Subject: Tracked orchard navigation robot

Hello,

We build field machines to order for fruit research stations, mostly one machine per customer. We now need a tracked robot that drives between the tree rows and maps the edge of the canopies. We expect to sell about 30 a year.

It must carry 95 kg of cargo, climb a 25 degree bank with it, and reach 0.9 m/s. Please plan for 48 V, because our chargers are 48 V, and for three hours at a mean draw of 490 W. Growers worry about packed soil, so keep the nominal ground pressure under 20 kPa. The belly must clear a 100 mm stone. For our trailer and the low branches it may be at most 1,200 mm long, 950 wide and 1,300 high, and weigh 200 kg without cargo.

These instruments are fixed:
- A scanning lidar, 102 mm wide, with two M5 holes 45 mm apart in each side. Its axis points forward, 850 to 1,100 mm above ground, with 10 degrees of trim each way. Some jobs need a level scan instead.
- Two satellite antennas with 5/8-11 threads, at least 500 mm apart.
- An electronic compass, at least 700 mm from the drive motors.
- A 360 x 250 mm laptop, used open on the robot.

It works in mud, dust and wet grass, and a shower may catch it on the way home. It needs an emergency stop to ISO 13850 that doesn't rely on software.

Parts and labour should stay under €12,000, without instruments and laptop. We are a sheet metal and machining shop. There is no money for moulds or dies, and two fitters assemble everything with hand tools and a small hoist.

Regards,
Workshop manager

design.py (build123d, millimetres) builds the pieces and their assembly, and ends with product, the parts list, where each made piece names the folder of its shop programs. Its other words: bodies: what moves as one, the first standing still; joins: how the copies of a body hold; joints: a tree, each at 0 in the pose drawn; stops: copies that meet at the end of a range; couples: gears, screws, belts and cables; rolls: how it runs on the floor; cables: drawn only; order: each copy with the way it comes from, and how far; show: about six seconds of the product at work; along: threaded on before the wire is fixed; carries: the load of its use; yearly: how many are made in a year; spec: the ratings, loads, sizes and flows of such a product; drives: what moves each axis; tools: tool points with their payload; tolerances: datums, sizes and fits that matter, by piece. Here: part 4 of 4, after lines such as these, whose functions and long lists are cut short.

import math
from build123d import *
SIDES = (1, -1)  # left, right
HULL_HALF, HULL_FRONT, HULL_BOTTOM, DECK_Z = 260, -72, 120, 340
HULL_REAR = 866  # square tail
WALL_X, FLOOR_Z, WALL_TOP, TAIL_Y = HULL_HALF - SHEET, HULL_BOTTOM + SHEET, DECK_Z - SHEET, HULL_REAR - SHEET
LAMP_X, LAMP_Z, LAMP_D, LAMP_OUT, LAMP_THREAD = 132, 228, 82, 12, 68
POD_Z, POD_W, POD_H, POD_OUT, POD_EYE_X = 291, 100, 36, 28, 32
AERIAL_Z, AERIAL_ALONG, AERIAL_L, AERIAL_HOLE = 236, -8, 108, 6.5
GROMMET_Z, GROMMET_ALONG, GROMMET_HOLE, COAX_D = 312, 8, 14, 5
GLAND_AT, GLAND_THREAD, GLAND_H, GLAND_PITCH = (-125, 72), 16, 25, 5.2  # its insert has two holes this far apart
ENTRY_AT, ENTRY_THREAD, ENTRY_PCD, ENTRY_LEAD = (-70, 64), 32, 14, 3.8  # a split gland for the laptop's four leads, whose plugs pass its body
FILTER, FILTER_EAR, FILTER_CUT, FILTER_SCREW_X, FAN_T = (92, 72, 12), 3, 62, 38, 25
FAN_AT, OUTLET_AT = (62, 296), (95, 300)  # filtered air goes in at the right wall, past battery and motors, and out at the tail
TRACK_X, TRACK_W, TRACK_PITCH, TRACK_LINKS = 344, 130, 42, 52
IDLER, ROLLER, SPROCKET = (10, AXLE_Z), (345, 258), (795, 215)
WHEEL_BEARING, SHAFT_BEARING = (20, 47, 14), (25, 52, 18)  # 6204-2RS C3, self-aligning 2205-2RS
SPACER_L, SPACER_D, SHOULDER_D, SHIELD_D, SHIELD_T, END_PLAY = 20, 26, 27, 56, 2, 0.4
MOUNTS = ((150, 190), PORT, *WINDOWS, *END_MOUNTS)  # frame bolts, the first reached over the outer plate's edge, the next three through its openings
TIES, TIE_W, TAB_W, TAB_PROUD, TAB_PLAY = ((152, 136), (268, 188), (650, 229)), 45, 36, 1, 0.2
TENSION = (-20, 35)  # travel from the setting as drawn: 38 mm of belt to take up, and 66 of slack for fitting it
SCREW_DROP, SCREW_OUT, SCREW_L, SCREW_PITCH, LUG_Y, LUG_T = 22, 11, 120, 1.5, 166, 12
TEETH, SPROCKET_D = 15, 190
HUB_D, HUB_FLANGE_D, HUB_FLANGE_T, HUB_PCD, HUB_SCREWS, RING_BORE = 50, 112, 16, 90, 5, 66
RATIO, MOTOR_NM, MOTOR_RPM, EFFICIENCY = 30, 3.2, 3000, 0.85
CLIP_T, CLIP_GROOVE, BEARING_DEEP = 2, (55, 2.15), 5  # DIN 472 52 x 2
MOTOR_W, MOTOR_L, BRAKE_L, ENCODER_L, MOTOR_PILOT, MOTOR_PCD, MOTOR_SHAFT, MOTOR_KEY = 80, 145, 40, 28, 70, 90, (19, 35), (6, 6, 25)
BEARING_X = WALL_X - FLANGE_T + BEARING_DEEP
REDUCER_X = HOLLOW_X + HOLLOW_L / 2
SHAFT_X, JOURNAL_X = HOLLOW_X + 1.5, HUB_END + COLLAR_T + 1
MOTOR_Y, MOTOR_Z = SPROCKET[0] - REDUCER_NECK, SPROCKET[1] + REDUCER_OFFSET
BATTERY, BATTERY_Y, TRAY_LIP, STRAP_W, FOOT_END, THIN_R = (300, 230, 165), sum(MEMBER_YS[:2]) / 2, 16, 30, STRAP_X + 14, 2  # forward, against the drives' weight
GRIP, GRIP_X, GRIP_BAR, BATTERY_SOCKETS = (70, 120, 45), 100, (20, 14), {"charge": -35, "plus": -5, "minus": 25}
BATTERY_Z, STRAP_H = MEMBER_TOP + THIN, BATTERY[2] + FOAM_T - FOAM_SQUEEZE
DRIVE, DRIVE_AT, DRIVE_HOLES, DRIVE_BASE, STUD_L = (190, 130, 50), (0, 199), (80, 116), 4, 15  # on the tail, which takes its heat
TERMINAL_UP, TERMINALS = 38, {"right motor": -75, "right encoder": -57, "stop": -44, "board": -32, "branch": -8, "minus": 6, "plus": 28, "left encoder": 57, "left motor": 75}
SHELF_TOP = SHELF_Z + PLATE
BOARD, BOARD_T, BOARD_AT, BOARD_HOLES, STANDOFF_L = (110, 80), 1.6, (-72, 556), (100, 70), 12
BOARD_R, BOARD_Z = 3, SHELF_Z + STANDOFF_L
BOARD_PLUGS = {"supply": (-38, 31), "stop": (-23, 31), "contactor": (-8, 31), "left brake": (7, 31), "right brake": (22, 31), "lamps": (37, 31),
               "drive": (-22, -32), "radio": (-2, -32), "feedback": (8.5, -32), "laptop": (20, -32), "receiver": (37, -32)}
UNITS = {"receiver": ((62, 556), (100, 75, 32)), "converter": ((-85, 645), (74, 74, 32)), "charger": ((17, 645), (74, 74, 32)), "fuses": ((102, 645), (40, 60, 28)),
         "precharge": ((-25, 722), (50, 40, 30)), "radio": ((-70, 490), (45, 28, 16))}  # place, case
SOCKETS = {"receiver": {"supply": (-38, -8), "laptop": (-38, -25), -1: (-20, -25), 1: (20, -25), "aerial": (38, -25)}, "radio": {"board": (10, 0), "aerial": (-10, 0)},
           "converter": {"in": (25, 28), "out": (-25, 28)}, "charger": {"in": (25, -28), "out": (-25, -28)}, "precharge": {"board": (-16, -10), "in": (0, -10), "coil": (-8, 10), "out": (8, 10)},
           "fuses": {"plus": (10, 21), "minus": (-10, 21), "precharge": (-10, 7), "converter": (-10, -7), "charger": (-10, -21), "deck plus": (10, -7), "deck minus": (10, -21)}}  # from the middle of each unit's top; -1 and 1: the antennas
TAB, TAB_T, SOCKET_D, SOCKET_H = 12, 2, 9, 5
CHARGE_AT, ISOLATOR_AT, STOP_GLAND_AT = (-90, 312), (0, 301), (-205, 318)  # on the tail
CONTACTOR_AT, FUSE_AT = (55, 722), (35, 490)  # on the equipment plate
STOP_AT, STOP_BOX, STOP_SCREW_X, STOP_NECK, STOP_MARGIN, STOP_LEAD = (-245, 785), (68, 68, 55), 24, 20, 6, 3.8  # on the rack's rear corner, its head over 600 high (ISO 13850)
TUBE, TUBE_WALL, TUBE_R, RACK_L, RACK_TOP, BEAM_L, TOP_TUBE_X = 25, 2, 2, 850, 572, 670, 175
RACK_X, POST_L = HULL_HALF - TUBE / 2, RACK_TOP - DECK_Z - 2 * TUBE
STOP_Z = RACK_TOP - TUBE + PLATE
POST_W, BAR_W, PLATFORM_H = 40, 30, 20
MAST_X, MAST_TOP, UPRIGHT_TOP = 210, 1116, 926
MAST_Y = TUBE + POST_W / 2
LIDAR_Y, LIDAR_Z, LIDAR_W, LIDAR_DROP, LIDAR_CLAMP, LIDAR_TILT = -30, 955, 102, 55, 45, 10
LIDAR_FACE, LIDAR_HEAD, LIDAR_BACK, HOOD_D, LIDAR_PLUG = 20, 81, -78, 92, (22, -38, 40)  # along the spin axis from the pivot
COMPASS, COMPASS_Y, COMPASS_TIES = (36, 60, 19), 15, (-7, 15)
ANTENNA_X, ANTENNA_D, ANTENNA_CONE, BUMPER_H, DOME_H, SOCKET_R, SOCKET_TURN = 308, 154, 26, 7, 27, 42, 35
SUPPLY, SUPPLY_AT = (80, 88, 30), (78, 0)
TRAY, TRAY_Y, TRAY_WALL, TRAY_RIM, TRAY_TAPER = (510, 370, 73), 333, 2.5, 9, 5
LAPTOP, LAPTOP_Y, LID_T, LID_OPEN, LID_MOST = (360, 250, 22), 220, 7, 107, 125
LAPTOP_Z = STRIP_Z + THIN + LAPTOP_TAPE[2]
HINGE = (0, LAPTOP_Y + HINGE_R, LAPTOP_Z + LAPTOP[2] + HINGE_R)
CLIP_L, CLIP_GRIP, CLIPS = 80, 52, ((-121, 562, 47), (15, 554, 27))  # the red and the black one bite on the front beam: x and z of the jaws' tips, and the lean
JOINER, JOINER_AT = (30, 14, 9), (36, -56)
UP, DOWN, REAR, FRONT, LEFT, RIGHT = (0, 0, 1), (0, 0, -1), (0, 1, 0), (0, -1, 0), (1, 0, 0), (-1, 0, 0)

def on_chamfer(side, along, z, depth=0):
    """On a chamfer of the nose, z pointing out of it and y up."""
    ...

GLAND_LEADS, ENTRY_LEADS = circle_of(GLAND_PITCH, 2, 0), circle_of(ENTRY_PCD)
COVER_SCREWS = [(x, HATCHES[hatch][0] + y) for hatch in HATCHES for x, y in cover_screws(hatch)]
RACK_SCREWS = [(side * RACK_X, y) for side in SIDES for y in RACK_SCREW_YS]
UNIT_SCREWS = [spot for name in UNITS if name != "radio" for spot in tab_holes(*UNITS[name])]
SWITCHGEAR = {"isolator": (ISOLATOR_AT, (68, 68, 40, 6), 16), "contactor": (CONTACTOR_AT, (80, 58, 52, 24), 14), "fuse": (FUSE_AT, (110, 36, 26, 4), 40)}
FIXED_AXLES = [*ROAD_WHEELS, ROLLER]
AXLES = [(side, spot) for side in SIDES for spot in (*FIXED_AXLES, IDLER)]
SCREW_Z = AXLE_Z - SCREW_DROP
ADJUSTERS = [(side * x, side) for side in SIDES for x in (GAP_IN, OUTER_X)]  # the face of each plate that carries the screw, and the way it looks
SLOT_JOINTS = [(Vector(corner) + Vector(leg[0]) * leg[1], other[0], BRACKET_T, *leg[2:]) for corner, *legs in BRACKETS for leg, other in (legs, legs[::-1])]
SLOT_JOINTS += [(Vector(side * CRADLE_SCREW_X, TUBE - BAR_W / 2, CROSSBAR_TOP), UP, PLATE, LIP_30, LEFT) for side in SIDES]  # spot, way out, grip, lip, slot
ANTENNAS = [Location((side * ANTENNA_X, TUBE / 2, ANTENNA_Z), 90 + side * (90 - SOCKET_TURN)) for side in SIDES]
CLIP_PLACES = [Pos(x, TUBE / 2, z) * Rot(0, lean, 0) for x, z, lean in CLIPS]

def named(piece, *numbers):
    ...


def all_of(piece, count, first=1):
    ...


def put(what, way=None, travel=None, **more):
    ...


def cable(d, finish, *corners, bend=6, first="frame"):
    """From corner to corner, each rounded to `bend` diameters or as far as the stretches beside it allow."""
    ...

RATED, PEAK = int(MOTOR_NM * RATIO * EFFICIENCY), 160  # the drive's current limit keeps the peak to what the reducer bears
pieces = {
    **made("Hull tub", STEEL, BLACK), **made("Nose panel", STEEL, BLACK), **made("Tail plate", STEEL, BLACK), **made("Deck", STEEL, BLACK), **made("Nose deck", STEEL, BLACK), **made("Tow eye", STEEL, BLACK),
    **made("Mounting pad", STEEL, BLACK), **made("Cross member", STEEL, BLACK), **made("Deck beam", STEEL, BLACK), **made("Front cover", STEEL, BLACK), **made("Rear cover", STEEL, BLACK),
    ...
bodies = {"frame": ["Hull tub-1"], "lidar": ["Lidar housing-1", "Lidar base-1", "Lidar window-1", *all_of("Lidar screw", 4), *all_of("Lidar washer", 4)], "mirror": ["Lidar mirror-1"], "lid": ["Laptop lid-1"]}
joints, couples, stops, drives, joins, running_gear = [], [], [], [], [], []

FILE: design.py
for n, (side, hand) in enumerate(zip(SIDES, ("left", "right")), 1):
    out, inward = (side, 0, 0), (-side, 0, 0)
    its = lambda piece, count=1: all_of(piece, count, (n - 1) * count + 1)
    one = lambda piece: its(piece)[0]
    inner_rings, outer_rings, keys, halves, screws = its("Shaft inner ring", 2), its("Shaft outer ring", 2), its("Shaft key", 2), its("Sprocket half", 2), its("Sprocket screw", HUB_SCREWS)
    sprocket, rotor, tensioner, adjusters = f"{hand} sprocket", f"{hand} rotor", f"{hand} tensioner", (f"{hand} inner adjuster", f"{hand} adjuster")
    links, link_nuts, block_washers, lugs, leads, lead_nuts = (its(piece, 2) for piece in (  # of each the inner, then the outer
        "Tensioner link", "Link nut", "Block washer", "Adjuster lug", "Adjusting screw", "Adjusting nut"))
    blocks, block_bolts = [one("Adjuster boss"), one("Adjuster block")], [one("Link bolt"), one("Block bolt")]
    plates, bushes = (one("Inner plate"), one("Outer plate")), its("Sprocket bush", HUB_SCREWS)

    bodies[sprocket] = [*halves, *bushes, *screws, *keys, *inner_rings, *map(one, ("Sprocket hub", "Clamp ring", "Drive shaft", "Seal sleeve", "Shaft spacer", "End washer", "End bolt", "Reducer output"))]
    bodies[rotor] = [one("Motor rotor"), one("Motor key"), one("Reducer input")]
    bodies[tensioner] = [*links, *link_nuts, one("Tensioner tongue"), *blocks, *block_washers, *block_bolts]
    bodies.update(zip(adjusters, map(list, zip(leads, lead_nuts))))
    joints += [{"name": sprocket, "type": "hinge", "on": "frame", "moves": sprocket, "at": (side * TRACK_X, *SPROCKET), "axis": LEFT},
               {"name": rotor, "type": "hinge", "on": "frame", "moves": rotor, "at": (side * REDUCER_X, MOTOR_Y, MOTOR_Z), "axis": REAR},
               *[{"name": name, "type": "hinge", "on": "frame", "moves": name, "at": (x + way * SCREW_OUT, LUG_Y, SCREW_Z), "axis": FRONT, "range": [360 * t / SCREW_PITCH for t in TENSION]}
                 for name, (x, way) in zip(adjusters, ADJUSTERS[2 * n - 2:])],
               {"name": tensioner, "type": "slide", "on": "frame", "moves": tensioner, "at": (side * TRACK_X, *IDLER), "axis": REAR, "range": TENSION, "holds_by": [f"Frame washer-{10 * n}", plates[1]]}]
    couples += [{"follows": rotor, "drive": sprocket, "ratio": RATIO, "between": [one("Reducer input"), one("Reducer output")], "unit": True},
                {"follows": tensioner, "drive": adjusters[1], "ratio": SCREW_PITCH / 360, "between": [blocks[1], leads[1]]},
                {"follows": adjusters[0], "drive": tensioner, "ratio": 360 / SCREW_PITCH, "between": [leads[0], blocks[0]]}]
    stops += [{"joint": tensioner, "at": end, "between": [blocks[1], plates[1]]} for end in TENSION]
    drives.append({"joint": sprocket, "by": [one("Motor stator"), one("Motor rotor")], "rated": RATED, "peak": PEAK, "speed": 6 * MOTOR_RPM / RATIO, "brake": True})
    joins += [[one("Mounting pad"), "Hull tub-1", "weld"], [one("Tow eye"), "Tail plate-1", "weld"], *[[*pair, "weld"] for pair in (*zip(lugs, plates), *zip(link_nuts, links), (blocks[0], links[0]))],
              *[[tie, plates[0], "weld"] for tie in its("Frame tie", len(TIES))], [one("Lip seal"), one("Drive flange"), "press"], [one("Bearing clip"), one("Drive flange"), "snap"],
              *[[inner, one("Drive shaft"), "press"] for inner in inner_rings], [one("Magnetic base"), "Top beam-1", "magnet"],
              *[[one("Base tape"), piece, "glue"] for piece in (one("Magnetic base"), "Top beam-1")],
              *[[post, beam, "weld"] for post, beam in zip(its("Rack post", 2), all_of("Top beam", 2))], *[[post, one("Side tube"), "weld"] for post in its("Rack post", 2)],
              *[[one("Top tube"), beam, "weld"] for beam in all_of("Top beam", 2)], *[[plug, one("Side tube"), "press"] for plug in its("Tube plug", 2)]]

    inner_half, outer_half = [[put(plates[k]), put(lugs[k], out, 20), {"group": f"{hand} link {k + 1}", "steps": [put(links[k]), put(link_nuts[k], back, 15)]}, put(f"@{hand} link {k + 1}", back, 20),
                               put(block_washers[k], way, 10), put(block_bolts[k], way, 35), put(lead_nuts[k], out, 30), put(leads[k], REAR, SCREW_L + 10)]
                              for k, (way, back) in enumerate(((inward, out), (out, inward)))]
    inner_half[2]["steps"].append(put(blocks[0], out, 20))  # the boss is welded to its link
    inner_half.insert(4, put(one("Tensioner tongue"), inward, 20))
    outer_half.insert(4, put(blocks[1], out, 30))
    inner_half.insert(1, put(its("Frame tie", len(TIES)), out, 20))
    names = [f"{hand} road wheel {k}" for k in (1, 2, 3)] + [f"{hand} top roller", f"{hand} idler"]
    ends = [(2 * j - 1, 2 * j) for j in (*range(5 * n - 4, 5 * n + 1), len(AXLES) + n)]  # the numbers of the bolts in five axles and the spacer
    for k, (name, spot, rim, pair) in enumerate(zip(names, (*FIXED_AXLES, IDLER), [*its("Road wheel", 3), one("Top roller"), one("Idler")], ends)):
        spacer, idler = its("Bearing spacer", 5)[k], spot == IDLER
        shaft, shield = (one("Idler axle"), one("Idler shield")) if idler else (its("Wheel axle", 4)[k], its("Wheel shield", 4)[k])
        inners, outers, bolts, washers = (named(piece, *pair) for piece in ("Wheel inner ring", "Wheel outer ring", "Frame bolt", "Frame washer"))
        bodies[name] = [rim, *outers]
        bodies[tensioner if idler else "frame"] += [shaft, shield, spacer, *inners, *bolts, *washers]
        joints.append({"name": name, "type": "hinge", "on": tensioner if idler else "frame", "moves": name, "at": (side * TRACK_X, *spot), "axis": LEFT})
        couples.append({"follows": name, "drive": sprocket, "between": [rim, halves[0]], "belt": one("Track")})
        joins += [[outer, rim, "press"] for outer in outers]
        inner_half += [put(shaft, out, 20), put(washers[0], inward, 10), put(bolts[0], inward, 30),
                       {"group": name, "steps": [put(rim), put([inners[0], outers[0]], inward, 40), put(spacer, out, 70), put([inners[1], outers[1]], out, 40)]}, put("@" + name, out, 110), put(shield, out, 40)]
    inner_half += [put(one("Frame spacer"), out, 20), put(named("Frame washer", ends[-1][0]), inward, 10), put(named("Frame bolt", ends[-1][0]), inward, 30)]
    outer_ends = [outer for _, outer in ends]

    # Flange, frame and shaft stand by themselves; the gearmotor comes through the hatch and is slid onto the shaft, and comes off the same way
    running_gear += [
        {"group": f"{hand} flange", "steps": [put(one("Drive flange")), put([inner_rings[0], outer_rings[0]], inward, 30), put(one("Bearing clip"), inward, 10), put(one("Lip seal"), out, 20), put(one("Flange O-ring"), out, 25)]},
        put(f"@{hand} flange", path=[(-side * 110, 0, 0), (0, -40, 0), (0, 0, 220)]), put(its("Flange screw", 4), out, 35),
        {"group": f"{hand} track frame", "steps": inner_half}, put(f"@{hand} track frame", out, 60), put(its("Mount washer", len(MOUNTS)), out, 140), put(its("Mount bolt", len(MOUNTS)), out, 150),
        {"group": sprocket, "steps": [put(one("Sprocket hub")), put(halves[0], out, 90), put(halves[1], out, 50), put(bushes, out, 90), put(one("Clamp ring"), out, 20), put(screws, out, 110)]},
        {"group": f"{hand} shaft", "steps": [put(one("Drive shaft")), put(keys[1], REAR, 20), put([inner_rings[1], outer_rings[1]], out, 25), put("@" + sprocket, inward, 250), put(one("Seal sleeve"), inward, 150)]},
        put(f"@{hand} shaft", out, 270), put(one("Shaft spacer"), inward, 110), put(keys[0], path=[(0, 15, 0), (-side * 60, 0, 0), (0, 0, 150)]),
        {"group": f"{hand} gearmotor", "steps": [
            put([one("Reducer case"), one("Reducer output"), one("Reducer input")]),
            {"group": f"{hand} motor", "steps": [put([one("Motor stator"), one("Motor rotor"), one("Motor brake"), one("Motor encoder")]), put(one("Motor key"), UP, 20)]},
            put(f"@{hand} motor", FRONT, 50), put(its("Motor screw", 4), FRONT, 220), put([one("Torque arm"), one("Arm bush"), one("Arm sleeve")], out, 20), put(its("Arm screw", 4), out, 20)]},
        put(f"@{hand} gearmotor", path=[(-side * 100, 0, 0), (0, -33, 10), (0, 0, 210)]),
        put(one("End washer"), inward, 15), put(one("End bolt"), inward, 35), *[put(one(piece), path=[(-side * 130, 0, 0), (0, 0, 200)]) for piece in ("Arm washer", "Arm bolt")],
        put(one("Track"), in_place="wound"),  # an endless belt: with the outer plate off and the idler run back, it is laid on the sprocket and then over one wheel after another
        {"group": f"{hand} outer plate", "steps": outer_half}, put(f"@{hand} outer plate", out, 40), put(named("Frame washer", *outer_ends), out, 10), put(named("Frame bolt", *outer_ends), out, 30),
        put(one("Bearing cap"), out, 30), put(its("Cap screw", 4), out, 15)]

# To stand the lidar upright, its bracket is screwed to the lower beam's front slot instead; only the trim within the bracket is a joint
joints += [{"name": "lidar tilt", "type": "hinge", "on": "frame", "moves": "lidar", "at": (0, LIDAR_Y, LIDAR_Z), "axis": LEFT, "range": [-LIDAR_TILT, LIDAR_TILT], "holds_by": ["Lidar washer-2", "Lidar bracket-1"]},
           {"name": "lidar mirror", "type": "hinge", "on": "lidar", "moves": "mirror", "at": (0, LIDAR_Y - LIDAR_FACE, LIDAR_Z), "axis": FRONT},
           {"name": "laptop lid", "type": "hinge", "on": "frame", "moves": "lid", "at": HINGE, "axis": LEFT, "range": [-LID_OPEN, LID_MOST - LID_OPEN], "holds_by": ["Laptop lid-1", "Laptop base-1"]}]
stops += [{"joint": "lidar tilt", "at": end, "between": [*named("Lidar screw", 2), "Lidar bracket-1"]} for end in (-LIDAR_TILT, LIDAR_TILT)]
drives.append({"joint": "lidar mirror", "by": ["Lidar housing-1", "Lidar mirror-1"], "rated": 0.01, "peak": 0.03, "speed": 50 * 360})
joins += [*[[piece, "Hull tub-1", "weld"] for piece in ("Nose panel-1", "Tail plate-1", "Deck-1", "Deck beam-1", *all_of("Cross member", 4))], *[[pin, "Tail plate-1", "press"] for pin in all_of("Drive stud", 4)],
          *[["Deck-1", piece, "weld"] for piece in ("Nose deck-1", "Tail plate-1", "Deck beam-1", "Front coaming-1", "Rear coaming-1")], *[["Nose deck-1", piece, "weld"] for piece in ("Nose panel-1", "Hull tub-1")],
          *[["Stop plate-1", piece, "weld"] for piece in ("Top beam-2", "Top tube-2")], *[[tie, "Rack post-4", "tie"] for tie in all_of("Post tie", 2)], *[[clip, "Top beam-1", "clamp"] for clip in all_of("Crocodile clip", 2)],
          # Clinch nuts, studs and standoffs hold by sheet that flows into an undercut, rivet nuts by their bead
          *[[f"Rivet nut-{k + 1}", f"Cross member-{k // 2 + 1}", "crimp"] for k in range(8)], *[[f"Tray nut-{k + 1}", f"Top tube-{k // 2 + 1}", "crimp"] for k in range(4)],
          *[[f"Clinch nut-{k + 1}", ("Nose deck-1", "Tail plate-1", "Tail plate-1", "Hull tub-1")[k // 2], "press"] for k in range(8)],
          *[[clinch, "Deck-1", "press"] for clinch in all_of("Rack nut", 8)], *[[foot, "Deck-1", "weld"] for foot in all_of("Foot nut", 2)],
          *[[f"Headlight {part}-{n}", f"Headlight-{n}", "glue"] for part in ("ring", "lens") for n in (1, 2)],  # bonded as sold
          *[[f"{hatch} gasket-1", "Deck-1", "glue"] for hatch in ("Front", "Rear")], *[[f"Battery pad-{n}", f"Battery strap-{n}", "glue"] for n in (1, 2)],
          *[[wire, piece, "tie"] for wire, post in (("Left lashing-1", "Upright-1"), ("Right lashing-1", "Mast-1")) for piece in (post, "Top beam-1")],
          *[[standoff, "Equipment plate-1", "press"] for standoff in all_of("Standoff", 4)],
          *[[tie, piece, "tie"] for tie in ("Front tie-1", "Rear tie-1") for piece in ("Compass-1", "Corner bracket-8")], ["Mast tie-1", "Mast-1", "tie"], ["Mast tape-1", "Mast-1", "glue"],
          *[[tape, "Top beam-1", "glue"] for tape in all_of("Beam tape", 2)], *[[f"Laptop tape-{n}", piece, "glue"] for n in (1, 2) for piece in (f"Tray strip-{n}", "Laptop base-1")],
          ["Sheeting-1", "Front cover-1", "rests"], ["Sheeting-1", "Rear cover-1", "rests"]]


def slot_joint(k, slide, travel):
    """The steps of the k-th slot joint: its T-nut slides in from an end of the profile."""
    number = sum(bool(joint[3]) for joint in SLOT_JOINTS[:k])
    return [put(f"T-nut-{number}", slide, travel), put(named("Slot screw", number), SLOT_JOINTS[k - 1][1], 14)]


def through_hatch(piece, shift):
    return put(piece, path=[(0, -shift, 0), (0, 0, 220)])


order = [
    {"group": "hull", "steps": [put("Hull tub-1"), put(named("Clinch nut", 7, 8), LEFT, 10), put(all_of("Cross member", 4), UP, 230), put("Deck beam-1", UP, 40),
                                put("Mounting pad-1", LEFT, 20), put("Mounting pad-2", RIGHT, 20), put("Nose panel-1", FRONT, 100),
                                {"group": "tail", "steps": [put("Tail plate-1"), put(all_of("Drive stud", 4), REAR, 20), put(all_of("Clinch nut", 4, 3), FRONT, 10)]}, put("@tail", REAR, 20), put(all_of("Tow eye", 2), REAR, 20),
                                {"group": "deck", "steps": [put("Deck-1"), put([*all_of("Rack nut", 8), *all_of("Foot nut", 2)], DOWN, 20)]}, put("@deck", UP, 20),
                                {"group": "nose deck", "steps": [put("Nose deck-1"), put(all_of("Clinch nut", 2), DOWN, 20)]}, put("@nose deck", UP, 20),
                                put(["Front coaming-1", "Rear coaming-1"], UP, 20)]},
    put("@hull"), put(all_of("Rivet nut", 8), UP, 20),
    *[step for n, side in enumerate(SIDES, 1) for step in (
        put([f"Headlight-{n}", f"Headlight ring-{n}", f"Headlight lens-{n}"], FRONT, 70), put(f"Lamp nut-{n}", REAR, 70),
        put(f"Aerial-{n}", (side, -1, 0), 20), put(f"Aerial nut-{n}", path=[(-side * 11, 11, 0), (0, 220, 0), (-side * 60, 0, 0), (0, 0, 140)]), put(f"Grommet-{n}", (side, -1, 0), 10))],
    put(["Cable gland-1", "Cable entry-1"], UP, 15), put(["Gland nut-1", "Entry nut-1"], path=[(0, 0, -15), (0, 110, 0), (0, 0, 60)]), put("Stop gland-1", REAR, 15), put("Gland nut-2", path=[(0, -60, 0), (50, 0, 0), (0, 0, 60)]),
    put(["Camera pod-1", *all_of("Pod lamp", 2)], FRONT, 20), put(all_of("Pod screw", 2), path=[(0, 230, 0), (0, 0, 100)]),
    put("Filter fan-1", RIGHT, 40), put(named("Filter screw", 1, 2), RIGHT, 15), put("Outlet filter-1", REAR, 20), put(named("Filter screw", 3, 4), REAR, 15),
    put(all_of("Breather", 2), DOWN, 15), put("Breather nut-1", path=[(0, 0, 60), (0, 130, 0), (0, 0, 180)]), put("Breather nut-2", UP, 240),
    *running_gear,
    through_hatch("Motor drive-1", 60), through_hatch(all_of("Drive nut", 4), 70),
    through_hatch("Isolator-1", 80), put(all_of("Tail screw", 2), REAR, 15), put("Charge socket-1", REAR, 40), put(all_of("Socket screw", 2), REAR, 15), put(all_of("Rubber mount", 4), UP, 25),
    {"group": "electronics", "steps": [put("Equipment plate-1"), put(all_of("Standoff", 4), DOWN, 20), put("Controller board-1", UP, 20), put(all_of("Board screw", 4), UP, 10),
                                       put(["Satellite receiver-1", "Lamp converter-1", "Laptop converter-1", "Precharge relay-1", "Radio receiver-1", "Branch fuses-1", "Contactor-1", "Main fuse-1"], UP, 40),
                                       put([*all_of("Unit screw", len(UNIT_SCREWS)), *all_of("Radio screw", 2)], UP, 45), put(all_of("Switch screw", 4), DOWN, 15)]},
    put("@electronics", UP, 180), put(all_of("Plate screw", 4), UP, 20),
    put("Battery tray-1", UP, 200), put("Battery-1", UP, 200),
    *[step for n in (1, 2) for step in ({"group": f"strap {n}", "steps": [put(f"Battery strap-{n}"), put(f"Battery pad-{n}", DOWN, 180)]}, put(f"@strap {n}", UP, 200))], put(all_of("Strap screw", 4), UP, 200),
    put(["Front gasket-1", "Rear gasket-1"], UP, 10), put(["Front cover-1", "Rear cover-1"], UP, 10), put(all_of("Cover screw", len(COVER_SCREWS)), UP, 15),
    put("Lidar converter-1", UP, 20), put(all_of("Converter screw", 2), UP, 40),
    put("Corner bracket-1", UP, 20), put(named("Foot screw", 1), UP, 18), put("Upright-1", UP, 50), *slot_joint(2, UP, 600),
    put("Corner bracket-2", UP, 20), put(named("Foot screw", 2), UP, 18), put("Mast-1", UP, 50), *slot_joint(4, UP, 800),
    {"group": "lower beam", "steps": [put("Lower beam-1"), put(named("Corner bracket", 3, 4), UP, 20), *slot_joint(5, LEFT, 40), *slot_joint(7, RIGHT, 40)]},
    put("@lower beam", FRONT, 60), *slot_joint(6, UP, 420), *slot_joint(8, UP, 620),
    {"group": "rack", "steps": [put(all_of("Top beam", 2)), put(all_of("Top tube", 2), UP, 30), put("Stop plate-1", UP, 30), put(all_of("Rack post", 4), DOWN, 30), put(all_of("Side tube", 2), DOWN, 30),
                                put(named("Tube plug", 1, 3), FRONT, 20), put(named("Tube plug", 2, 4), REAR, 20), put(all_of("Tray nut", 4), UP, 20),
                                put(["Stop box-1", "Emergency stop button-1"], UP, 50), put(all_of("Stop screw", 2), DOWN, 15)]},
    put("@rack", UP, 800), put(all_of("Rack screw", len(RACK_SCREWS)), UP, 40), put(["Left lashing-1", "Right lashing-1"], in_place="tied"),
    {"group": "crossbar", "steps": [put("Crossbar-1"), put("Lidar bracket-1", UP, 20), *slot_joint(19, LEFT, 260), *slot_joint(20, RIGHT, 260), put(named("Corner bracket", 5, 6), UP, 20),
                                    *slot_joint(9, LEFT, 70), *slot_joint(11, RIGHT, 70), put("Corner bracket-7", DOWN, 20), *slot_joint(13, LEFT, 70)]},
    put("@crossbar", FRONT, 60), *slot_joint(14, UP, 130), *slot_joint(10, UP, 60), *slot_joint(12, UP, 240),
    put("Corner bracket-8", FRONT, 20), *slot_joint(16, UP, 40), put("Corner bracket-9", REAR, 20), *slot_joint(18, UP, 40),
    put("Platform-1", UP, 20), *slot_joint(15, FRONT, 60), *slot_joint(17, REAR, 60),
    put("Compass-1", UP, 20), *[put(tie, in_place="tied") for tie in ("Front tie-1", "Rear tie-1", "Mast tie-1", *all_of("Post tie", 2))], put(["Mast tape-1", *all_of("Beam tape", 2)], in_place="wound"),
    put(["Lidar housing-1", "Lidar base-1", "Lidar window-1", "Lidar mirror-1"], UP, 100),
    *[put(named(piece, *numbers), way, 15) for numbers, way in (((1, 2), LEFT), ((3, 4), RIGHT)) for piece in ("Lidar washer", "Lidar screw")],
    *[step for n in (1, 2) for step in ({"group": f"antenna {n}", "steps": [put(f"Magnetic base-{n}"), put(f"Antenna stem-{n}", UP, 20), put([f"Antenna {part}-{n}" for part in ("housing", "bumper", "dome")], UP, 25)]},
                                        put(f"@antenna {n}", UP, 30))], put(all_of("Base tape", 2), in_place="wound"),
    put("Sheeting-1", path=[(0, 0, 4), (0, 700, 0)]), put("Tray-1", UP, 80), put(all_of("Tray strip", 2), UP, 80), put(all_of("Tray screw", 4), UP, 80),
    put(all_of("Laptop tape", 2), UP, 80), put(["Laptop base-1", "Laptop lid-1"], UP, 80),
    put("Lead joiner-1", UP, 20), put(["Crocodile clip-1", "Red sleeve-1"], UP, 30), put(["Crocodile clip-2", "Black sleeve-1"], UP, 30),
]

def plug(name, z, aside=0):
    """Straight up from one of the board's plugs to this height."""
    x, y = BOARD_AT[0] + BOARD_PLUGS[name][0] + aside, BOARD_AT[1] + BOARD_PLUGS[name][1]
    return (x, y, BOARD_Z + BOARD_T), (x, y, z)


def socket(name, which, z):
    """Straight up from a socket of one of the small units to this height."""
    middle, case = UNITS[name]
    x, y = [a + b for a, b in zip(middle, SOCKETS[name][which])]
    return (x, y, SHELF_TOP + case[2] + SOCKET_H), (x, y, z)


def stud(name, side, z):
    """Straight up from a terminal of the contactor or the main fuse to this height."""
    (x, y), case, stud_x = SWITCHGEAR[name]
    return (x + side * stud_x, y, SHELF_TOP + case[2] + 14), (x + side * stud_x, y, z)


def isolator_stud(side, y):
    """Forward from a terminal of the isolator."""
    (x, z), case, stud_x = SWITCHGEAR["isolator"]
    return (x + side * stud_x, TAIL_Y - case[2] - 14, z), (x + side * stud_x, y, z)


def battery_socket(name, y):
    x, z = BATTERY_SOCKETS[name], BATTERY_Z + BATTERY[2] - 30
    return (x, BATTERY_Y + BATTERY[1] / 2 + 15, z), (x, y, z)


def drive_terminal(name, y):
    """Rearward from this y into one of the drive's terminals."""
    x, z = DRIVE_AT[0] + TERMINALS[name], DRIVE_AT[1] + TERMINAL_UP
    return (x, y, z), (x, TAIL_Y - DRIVE[2] - SOCKET_H, z)


def lane(side, z, x=205):
    """Forward between the battery's straps and the wall."""
    return (side * x, 425, z), (side * x, 112, z)


def converter_terminal(k, reach=20):
    """From the front to the k-th place on the face of the converter on the deck, where its leads are potted in."""
    x, y = SUPPLY_AT[0] + 10 * k - 35, SUPPLY_AT[1] - SUPPLY[1] / 2
    return (x, y - reach, DECK_Z + 12), (x, y, DECK_Z + 12)


def laptop_port(side, y):
    """Down into the tray and into the laptop's side."""
    x, z = side * LAPTOP[0] / 2, LAPTOP_Z + LAPTOP[2] / 2
    return (x + side * 35, y, RACK_TOP + TRAY[2] + 20), (x + side * 35, y, z), (x, y, z)


def in_chamfer(side, along, z, *depths):
    return [on_chamfer(side, along, z, depth).position for depth in depths]


def up_to_laptop(k, z):
    """The k-th of four leads: from this height through the deck, under the tray and over its rim."""
    x, y = ENTRY_AT[0] + ENTRY_LEADS[k][0], ENTRY_AT[1] + ENTRY_LEADS[k][1]
    rim, under, port = -TRAY[0] / 2 - 14, RACK_TOP - TUBE - (9, 16, 23, 2)[k] - 6, (332, 300, 284, 316)[k]
    return (x, y, z), (x, y, under), (rim, port, under), (rim, port, RACK_TOP + TRAY[2] + 20), *laptop_port(-1, port)


def stop_lead(side):
    """Out of the stop button's box, down the rear post and in through the tail."""
    aside, post, (x, z) = side * GLAND_PITCH / 2, (TUBE / 2 + STOP_LEAD / 2 - RACK_X, RACK_L - TUBE / 2), STOP_GLAND_AT
    return ((STOP_AT[0], STOP_AT[1] - aside, STOP_Z - 20), (STOP_AT[0], STOP_AT[1] - aside, 514 - aside), (post[0], post[1] - 26, 514 - aside), (post[0], post[1] - aside, 514 - aside), (post[0], post[1] - aside, 368 - 2 * aside),
            (x + aside, HULL_REAR + 48, 354 + aside), (x + aside, HULL_REAR + 48, z), (x + aside, TAIL_Y - 32 + aside, z))


# Supply rails
#   48 V, 80 A fuse: battery, main fuse, isolator, contactor, motor drive (2 x 50 A), in 10 mm2. The charge socket has its own lead to the pack's BMS.
#   48 V branch from the isolator, in 10 mm2 like all that only the 80 A fuse guards, to the fuse block: 5 A for the 12 V converter, 3 A for the laptop's, 2 A each for the one on the deck and the precharge relay.
#   12 V, 10 A: controller board (7 A fuse), which feeds lamps (1.9 A), satellite receiver and fan (0.6 A) and, through the stop button, precharge relay and contactor coil (0.6 A) and brakes (2 x 1 A).
#   20 V, 5 A: from its converter to the laptop.   24 V, 1 A: from the converter on the deck to the lidar.   5 V: from the board to the radio receiver; from the laptop's USB to compass and camera.
# Each motor: phases (3 x 6 mm2, 42 A peak) and Hall sensors with encoder to its channel of the drive; brake to its output on the board.
# Stop button: two contacts, each with a lead of its own. One, on the board's stop plug, breaks the 12 V of precharge relay, contactor coil and brakes; the other opens the drive's safe torque off input.
#   The board reads the contactor's mirror contact, and doesn't start while that shows it welded. No two of its plugs with different jobs are alike.
#   It keeps starts and stops to 0.5 m/s2, and all reversing to 0.2 m/s, so that the laden robot doesn't rear.
# Board: RS-485 to the drive, PPM from the radio receiver, USB serial to the laptop.   Laptop: Ethernet to the lidar, USB to compass, camera and satellite receiver.
# Satellite receiver: coaxial leads to both antennas and to the left aerial; the right aerial is the radio receiver's.
RED_LEAD, BLACK_LEAD, GREY_LEAD = "#c62a35 plastic", "black rubber", "#8a8683 plastic"
SLOT_Y, LAMP_BACK = MAST_Y + POST_W / 2 - 8, HULL_FRONT + 55  # inside the mast's rear slot; behind the headlights
MOTOR_TOP, COMPASS_Z = MOTOR_Z + MOTOR_W / 2, MAST_TOP + PLATFORM_H + COMPASS[2] / 2
PHASES_Y, BRAKE_Y, ENCODER_Y = MOTOR_Y - MOTOR_L + 30, MOTOR_Y - MOTOR_L - BRAKE_L + 12, MOTOR_Y - MOTOR_L - BRAKE_L - ENCODER_L / 2
HANDS = dict(zip(SIDES, ("left", "right")))
LIDAR_LEADS = {side: [(side * LIDAR_PLUG[0], LIDAR_Y - LIDAR_BACK + LIDAR_PLUG[2] + reach, LIDAR_Z + LIDAR_PLUG[1]) for reach in (0, 34)] for side in SIDES}
DECK_WIRES = {side: [*lane(1, 250 - 3 * side), (170, 100, 246 - 3 * side), (-90, 100, 246 - 3 * side), *[(GLAND_AT[0] + side * GLAND_PITCH / 2, GLAND_AT[1], z) for z in (246 - 3 * side, 415)]] for side in SIDES}
JOINER_ENDS = {side: (JOINER_AT[0] + side * JOINER[0] / 2, JOINER_AT[1], DECK_Z + JOINER[2] / 2) for side in SIDES}
CLIP_ENDS = [[(place * Pos(0, 0, CLIP_L + reach)).position for reach in (0, 14)] for place in CLIP_PLACES]

cables = [
    cable(7, RED_LEAD, *battery_socket("plus", FUSE_AT[1]), stud("fuse", -1, 0)[0]),
    cable(7, RED_LEAD, *stud("fuse", 1, 301), (75, 590, 301), *isolator_stud(-1, 740)[::-1]),
    cable(7, RED_LEAD, *isolator_stud(1, 765), *stud("contactor", -1, 290)[::-1]),
    cable(7, RED_LEAD, *stud("contactor", 1, 290), (50, 778, 288), *drive_terminal("plus", 778)),
    cable(7, BLACK_LEAD, *battery_socket("minus", 430), (8, 500, 294), (6, 670, 290), *drive_terminal("minus", 740)),
    cable(7, BLACK_LEAD, (CHARGE_AT[0], HULL_REAR - 28, CHARGE_AT[1]), (CHARGE_AT[0], 790, CHARGE_AT[1]), (-25, 680, 296), (-25, 500, 296), *battery_socket("charge", 440)[::-1]),
    cable(7, RED_LEAD, (41, 718, SHELF_TOP + 62), (41, 690, SHELF_TOP + 66), (70, 666, 262), *socket("fuses", "plus", 262)[::-1]),
    cable(4, BLACK_LEAD, *socket("fuses", "minus", 240), (40, 684, 232), (-8, 690, 240), *drive_terminal("branch", 740)),
    cable(5, BLACK_LEAD, *socket("fuses", "converter", 254), *socket("converter", "in", 254)[::-1]),
    cable(5, BLACK_LEAD, *socket("fuses", "charger", 243), *socket("charger", "in", 243)[::-1]),
    cable(3, RED_LEAD, *socket("fuses", "precharge", 232), (30, 668, 247), *socket("precharge", "in", 247)[::-1]),
    cable(3, RED_LEAD, *socket("precharge", "out", 262), (20, 746, 262), (66, 746, 258), (69, 726, SHELF_TOP + 62)),
    cable(6, BLACK_LEAD, *socket("converter", "out", 246), *plug("supply", 246)[::-1]),
    cable(STOP_LEAD, GREY_LEAD, *stop_lead(1), (-124, 833, 322), (-110, 800, 326), (-44, 792, 326), *drive_terminal("stop", 792)),
    cable(STOP_LEAD, GREY_LEAD, *stop_lead(-1), (-128, 820, 316), (-95, 740, 284), *plug("stop", 284)[::-1]),
    cable(5, GREY_LEAD, *plug("contactor", 240), (-80, 690, 240), *socket("precharge", "board", 240)[::-1]),
    cable(4, GREY_LEAD, *socket("precharge", "coil", 238), (-28, 764, 238), (10, 776, 205), (CONTACTOR_AT[0], 776, 205), (CONTACTOR_AT[0], CONTACTOR_AT[1] + 29, 205)),
    cable(3, GREY_LEAD, *plug("feedback", 232), (-14, 590, 232), (-26, 640, 228), (-26, 690, 205), (6, 690, 205), (4, 712, 205), (CONTACTOR_AT[0] - 40, CONTACTOR_AT[1] - 4, 205)),
    *[cable(5, GREY_LEAD, (side * (REDUCER_X - 6), BRAKE_Y, MOTOR_TOP + 5), (side * 125, BRAKE_Y, MOTOR_TOP + 5), *plug(f"{hand} brake", MOTOR_TOP + 5 + 6 * side)[::-1]) for side, hand in HANDS.items()],
    *[cable(12, "#e2701e rubber", (side * (REDUCER_X - 13), PHASES_Y, MOTOR_TOP + 8), (side * 128, PHASES_Y, MOTOR_TOP + 8), (side * 128, 750, MOTOR_TOP + 8), *drive_terminal(f"{hand} motor", 764)) for side, hand in HANDS.items()],
    *[cable(6, "#2e7d4f plastic", (side * REDUCER_X, ENCODER_Y, MOTOR_TOP), (side * REDUCER_X, ENCODER_Y, 328), (side * 105, ENCODER_Y + 20, 328), (side * 100, 750, 328), (side * 57, 788, 318), *drive_terminal(f"{hand} encoder", 786)) for side, hand in HANDS.items()],
    cable(4, GREY_LEAD, *plug("drive", 268), (-72, 570, 268), (-72, 700, 268), *drive_terminal("board", 775)),
    cable(3, BLACK_LEAD, *plug("radio", 224), *socket("radio", "board", 224)[::-1]),
    cable(4, BLACK_LEAD, *plug("receiver", 240, 2), *socket("receiver", "supply", 240)[::-1]),
    cable(3, BLACK_LEAD, *plug("receiver", 244, -2), (-60, 470, 244), *lane(-1, 244), (-245, 125, 280), (-245, FAN_AT[0] + FILTER_CUT / 2, 280)),
    cable(5, BLACK_LEAD, *plug("lamps", 266), (60, 560, 266), (125, 535, 266), *lane(1, 266), (LAMP_X + 8, 40, LAMP_Z), (LAMP_X + 8, LAMP_BACK, LAMP_Z)),
    cable(5, BLACK_LEAD, (LAMP_X - 8, LAMP_BACK, LAMP_Z), (LAMP_X - 8, 20, LAMP_Z), (8 - LAMP_X, 20, LAMP_Z), (8 - LAMP_X, LAMP_BACK, LAMP_Z)),
    cable(3, BLACK_LEAD, (-LAMP_X - 8, LAMP_BACK, LAMP_Z), (-LAMP_X - 8, 35, LAMP_Z), (0, 35, POD_Z - 3), (0, HULL_FRONT, POD_Z - 3)),
    cable(2.5, BLACK_LEAD, *socket("radio", "aerial", 226), *lane(-1, 226), *in_chamfer(-1, AERIAL_ALONG, AERIAL_Z, 45, 10)),
    cable(2.5, BLACK_LEAD, *socket("receiver", "aerial", 238), *lane(1, 238), *in_chamfer(1, AERIAL_ALONG, AERIAL_Z, 45, 10)),
    *[cable(COAX_D, BLACK_LEAD, *socket("receiver", side, 304), (side * 120, 470, 304), *lane(side, 304), *in_chamfer(side, GROMMET_ALONG, GROMMET_Z, 45, -4, -25),
            *in_chamfer(side, GROMMET_ALONG, GROMMET_Z + 45, -25), (side * 265, 5, 410), (side * 267, 20, 480), (side * 274, 85, 560), (side * 274, 70, 602),
            *[(place * Pos(SOCKET_R, 0, z)).position for z in (-58, -30)]) for side, place in zip(SIDES, ANTENNAS)],
    cable(ENTRY_LEAD, BLACK_LEAD, *socket("charger", "out", 256), (-14, 500, 256), *lane(-1, 256), *up_to_laptop(0, 256)),
    cable(ENTRY_LEAD, BLACK_LEAD, *plug("laptop", 274), *lane(-1, 274), *up_to_laptop(1, 274)),
    cable(ENTRY_LEAD, BLACK_LEAD, *socket("receiver", "laptop", 284), (-20, 510, 284), *lane(-1, 284), *up_to_laptop(2, 284)),
    cable(ENTRY_LEAD, BLACK_LEAD, (0, HULL_FRONT, POD_Z + 3), (0, 20, POD_Z + 3), *up_to_laptop(3, POD_Z + 3)),
    cable(2.5, RED_LEAD, *socket("fuses", "deck plus", 253), (132, 600, 253), (132, 490, 253), *DECK_WIRES[-1], (-150, 10, 400), (-160, -10, 352), (-72, -58, 342), (5, -52, 342), (18, 20, 352), (0, 60, 348), (-45, 30, 343), (-76, 5, 346),
          (-6, -44, 356), *converter_terminal(1), bend=12),
    cable(2.5, BLACK_LEAD, *socket("fuses", "deck minus", 247), (132, 490, 247), *DECK_WIRES[1], (-104, 46, 405), (-100, 40, 345), (-75, 28, 341.5), (-22, 0, 341.5), (-10, -40, 349), (20, -66, 357), *converter_terminal(2, 26), bend=12),
    cable(5, BLACK_LEAD, *LIDAR_LEADS[-1], (45, 85, 830), (85, 60, 690), (109, 60, 604), (143, 70, 490), (135, 88, 345), (141, 20, 344), (141, -58, 348), (110, -76, 352), (70, -58, 343), JOINER_ENDS[1], bend=20, first="lidar"),
    cable(3, BLACK_LEAD, JOINER_ENDS[-1], (12, JOINER_AT[1], 345), (12, -72, 362), (70, -70, 364), *converter_terminal(5, 14)),
    cable(6, GREY_LEAD, *LIDAR_LEADS[1], (62, 100, 860), (57, 55, 816), (36, 60, 745), (7, 50, 646), (-12, 36, 560), (90, 80, 610), (205, 120, 665), *laptop_port(1, 250), bend=15, first="lidar"),
    cable(4, GREY_LEAD, (-MAST_X, COMPASS_Y + COMPASS[1] / 2 + 14, COMPASS_Z), (-MAST_X, 88, COMPASS_Z), (-178, 92, COMPASS_Z), (-180, 92, 1070), (-MAST_X, 85, 1040), (-MAST_X, SLOT_Y, 1010), (-MAST_X, SLOT_Y, 700),
          (-MAST_X, 100, 668), *laptop_port(-1, 260)),
    cable(3, BLACK_LEAD, *CLIP_ENDS[0], (-45, 40, 622), (-50, 29, 575), (-55, 29, 538), (0, -2, 538), (75, 29, 538), (75, 29, 575), (70, 40, 634), *CLIP_ENDS[1][::-1]),  # a spare test lead, stowed on the beam
]

product = {
    "name": "Tracked orchard navigation robot",
    "yearly": 30,
    "pieces": pieces, "bodies": bodies, "joins": joins, "joints": joints, "couples": couples, "stops": stops, "drives": drives, "cables": cables, "order": order,
    "rolls": {"along": FRONT, "wheels": []},
    "tools": [{"on": "Deck-1", "at": (0, RACK_L / 2, DECK_Z), "payload_kg": 95}],
    "carries": [{"on": ["Deck-1", "Front cover-1", "Rear cover-1"], "newtons": 930}],  # the cargo lies on the covers and on the deck round them
    "tolerances": {"Drive shaft": {"features": [{"at": (SHAFT_BEARING[0] / 2, 0, x - SHAFT_X + SHAFT_BEARING[2] / 2), "size": "js6"} for x in (BEARING_X, JOURNAL_X)]},  # k6 on the bearings' 25
                   "Drive flange": {"features": [{"at": (SHAFT_BEARING[1] / 2, 0, BEARING_DEEP + SHAFT_BEARING[2] / 2), "size": "H7"}]},
                   **{wheel: {"features": [{"at": (WHEEL_BEARING[1] / 2, 0, s * (SPACER_L + WHEEL_BEARING[2]) / 2), "size": "JS6"} for s in SIDES]} for wheel in ("Road wheel", "Idler", "Top roller")}},
    "spec": {"grams": 155000, "volts": 48, "watts": 490, "run_hours": 3, "use": "vehicle, outdoor"},
    "show": [{"move": {"lidar tilt": LIDAR_TILT}, "seconds": 0.75}, {"move": {"lidar tilt": 0}, "seconds": 0.75},
             {"move": {"left sprocket": 360, "right sprocket": 360, "roll": TEETH * TRACK_PITCH, "lidar mirror": 1440}, "seconds": 2.5, "steady": True},
             {"move": {"left sprocket": 0, "right sprocket": 0, "roll": 0, "lidar mirror": 2520}, "seconds": 2, "steady": True}],
}
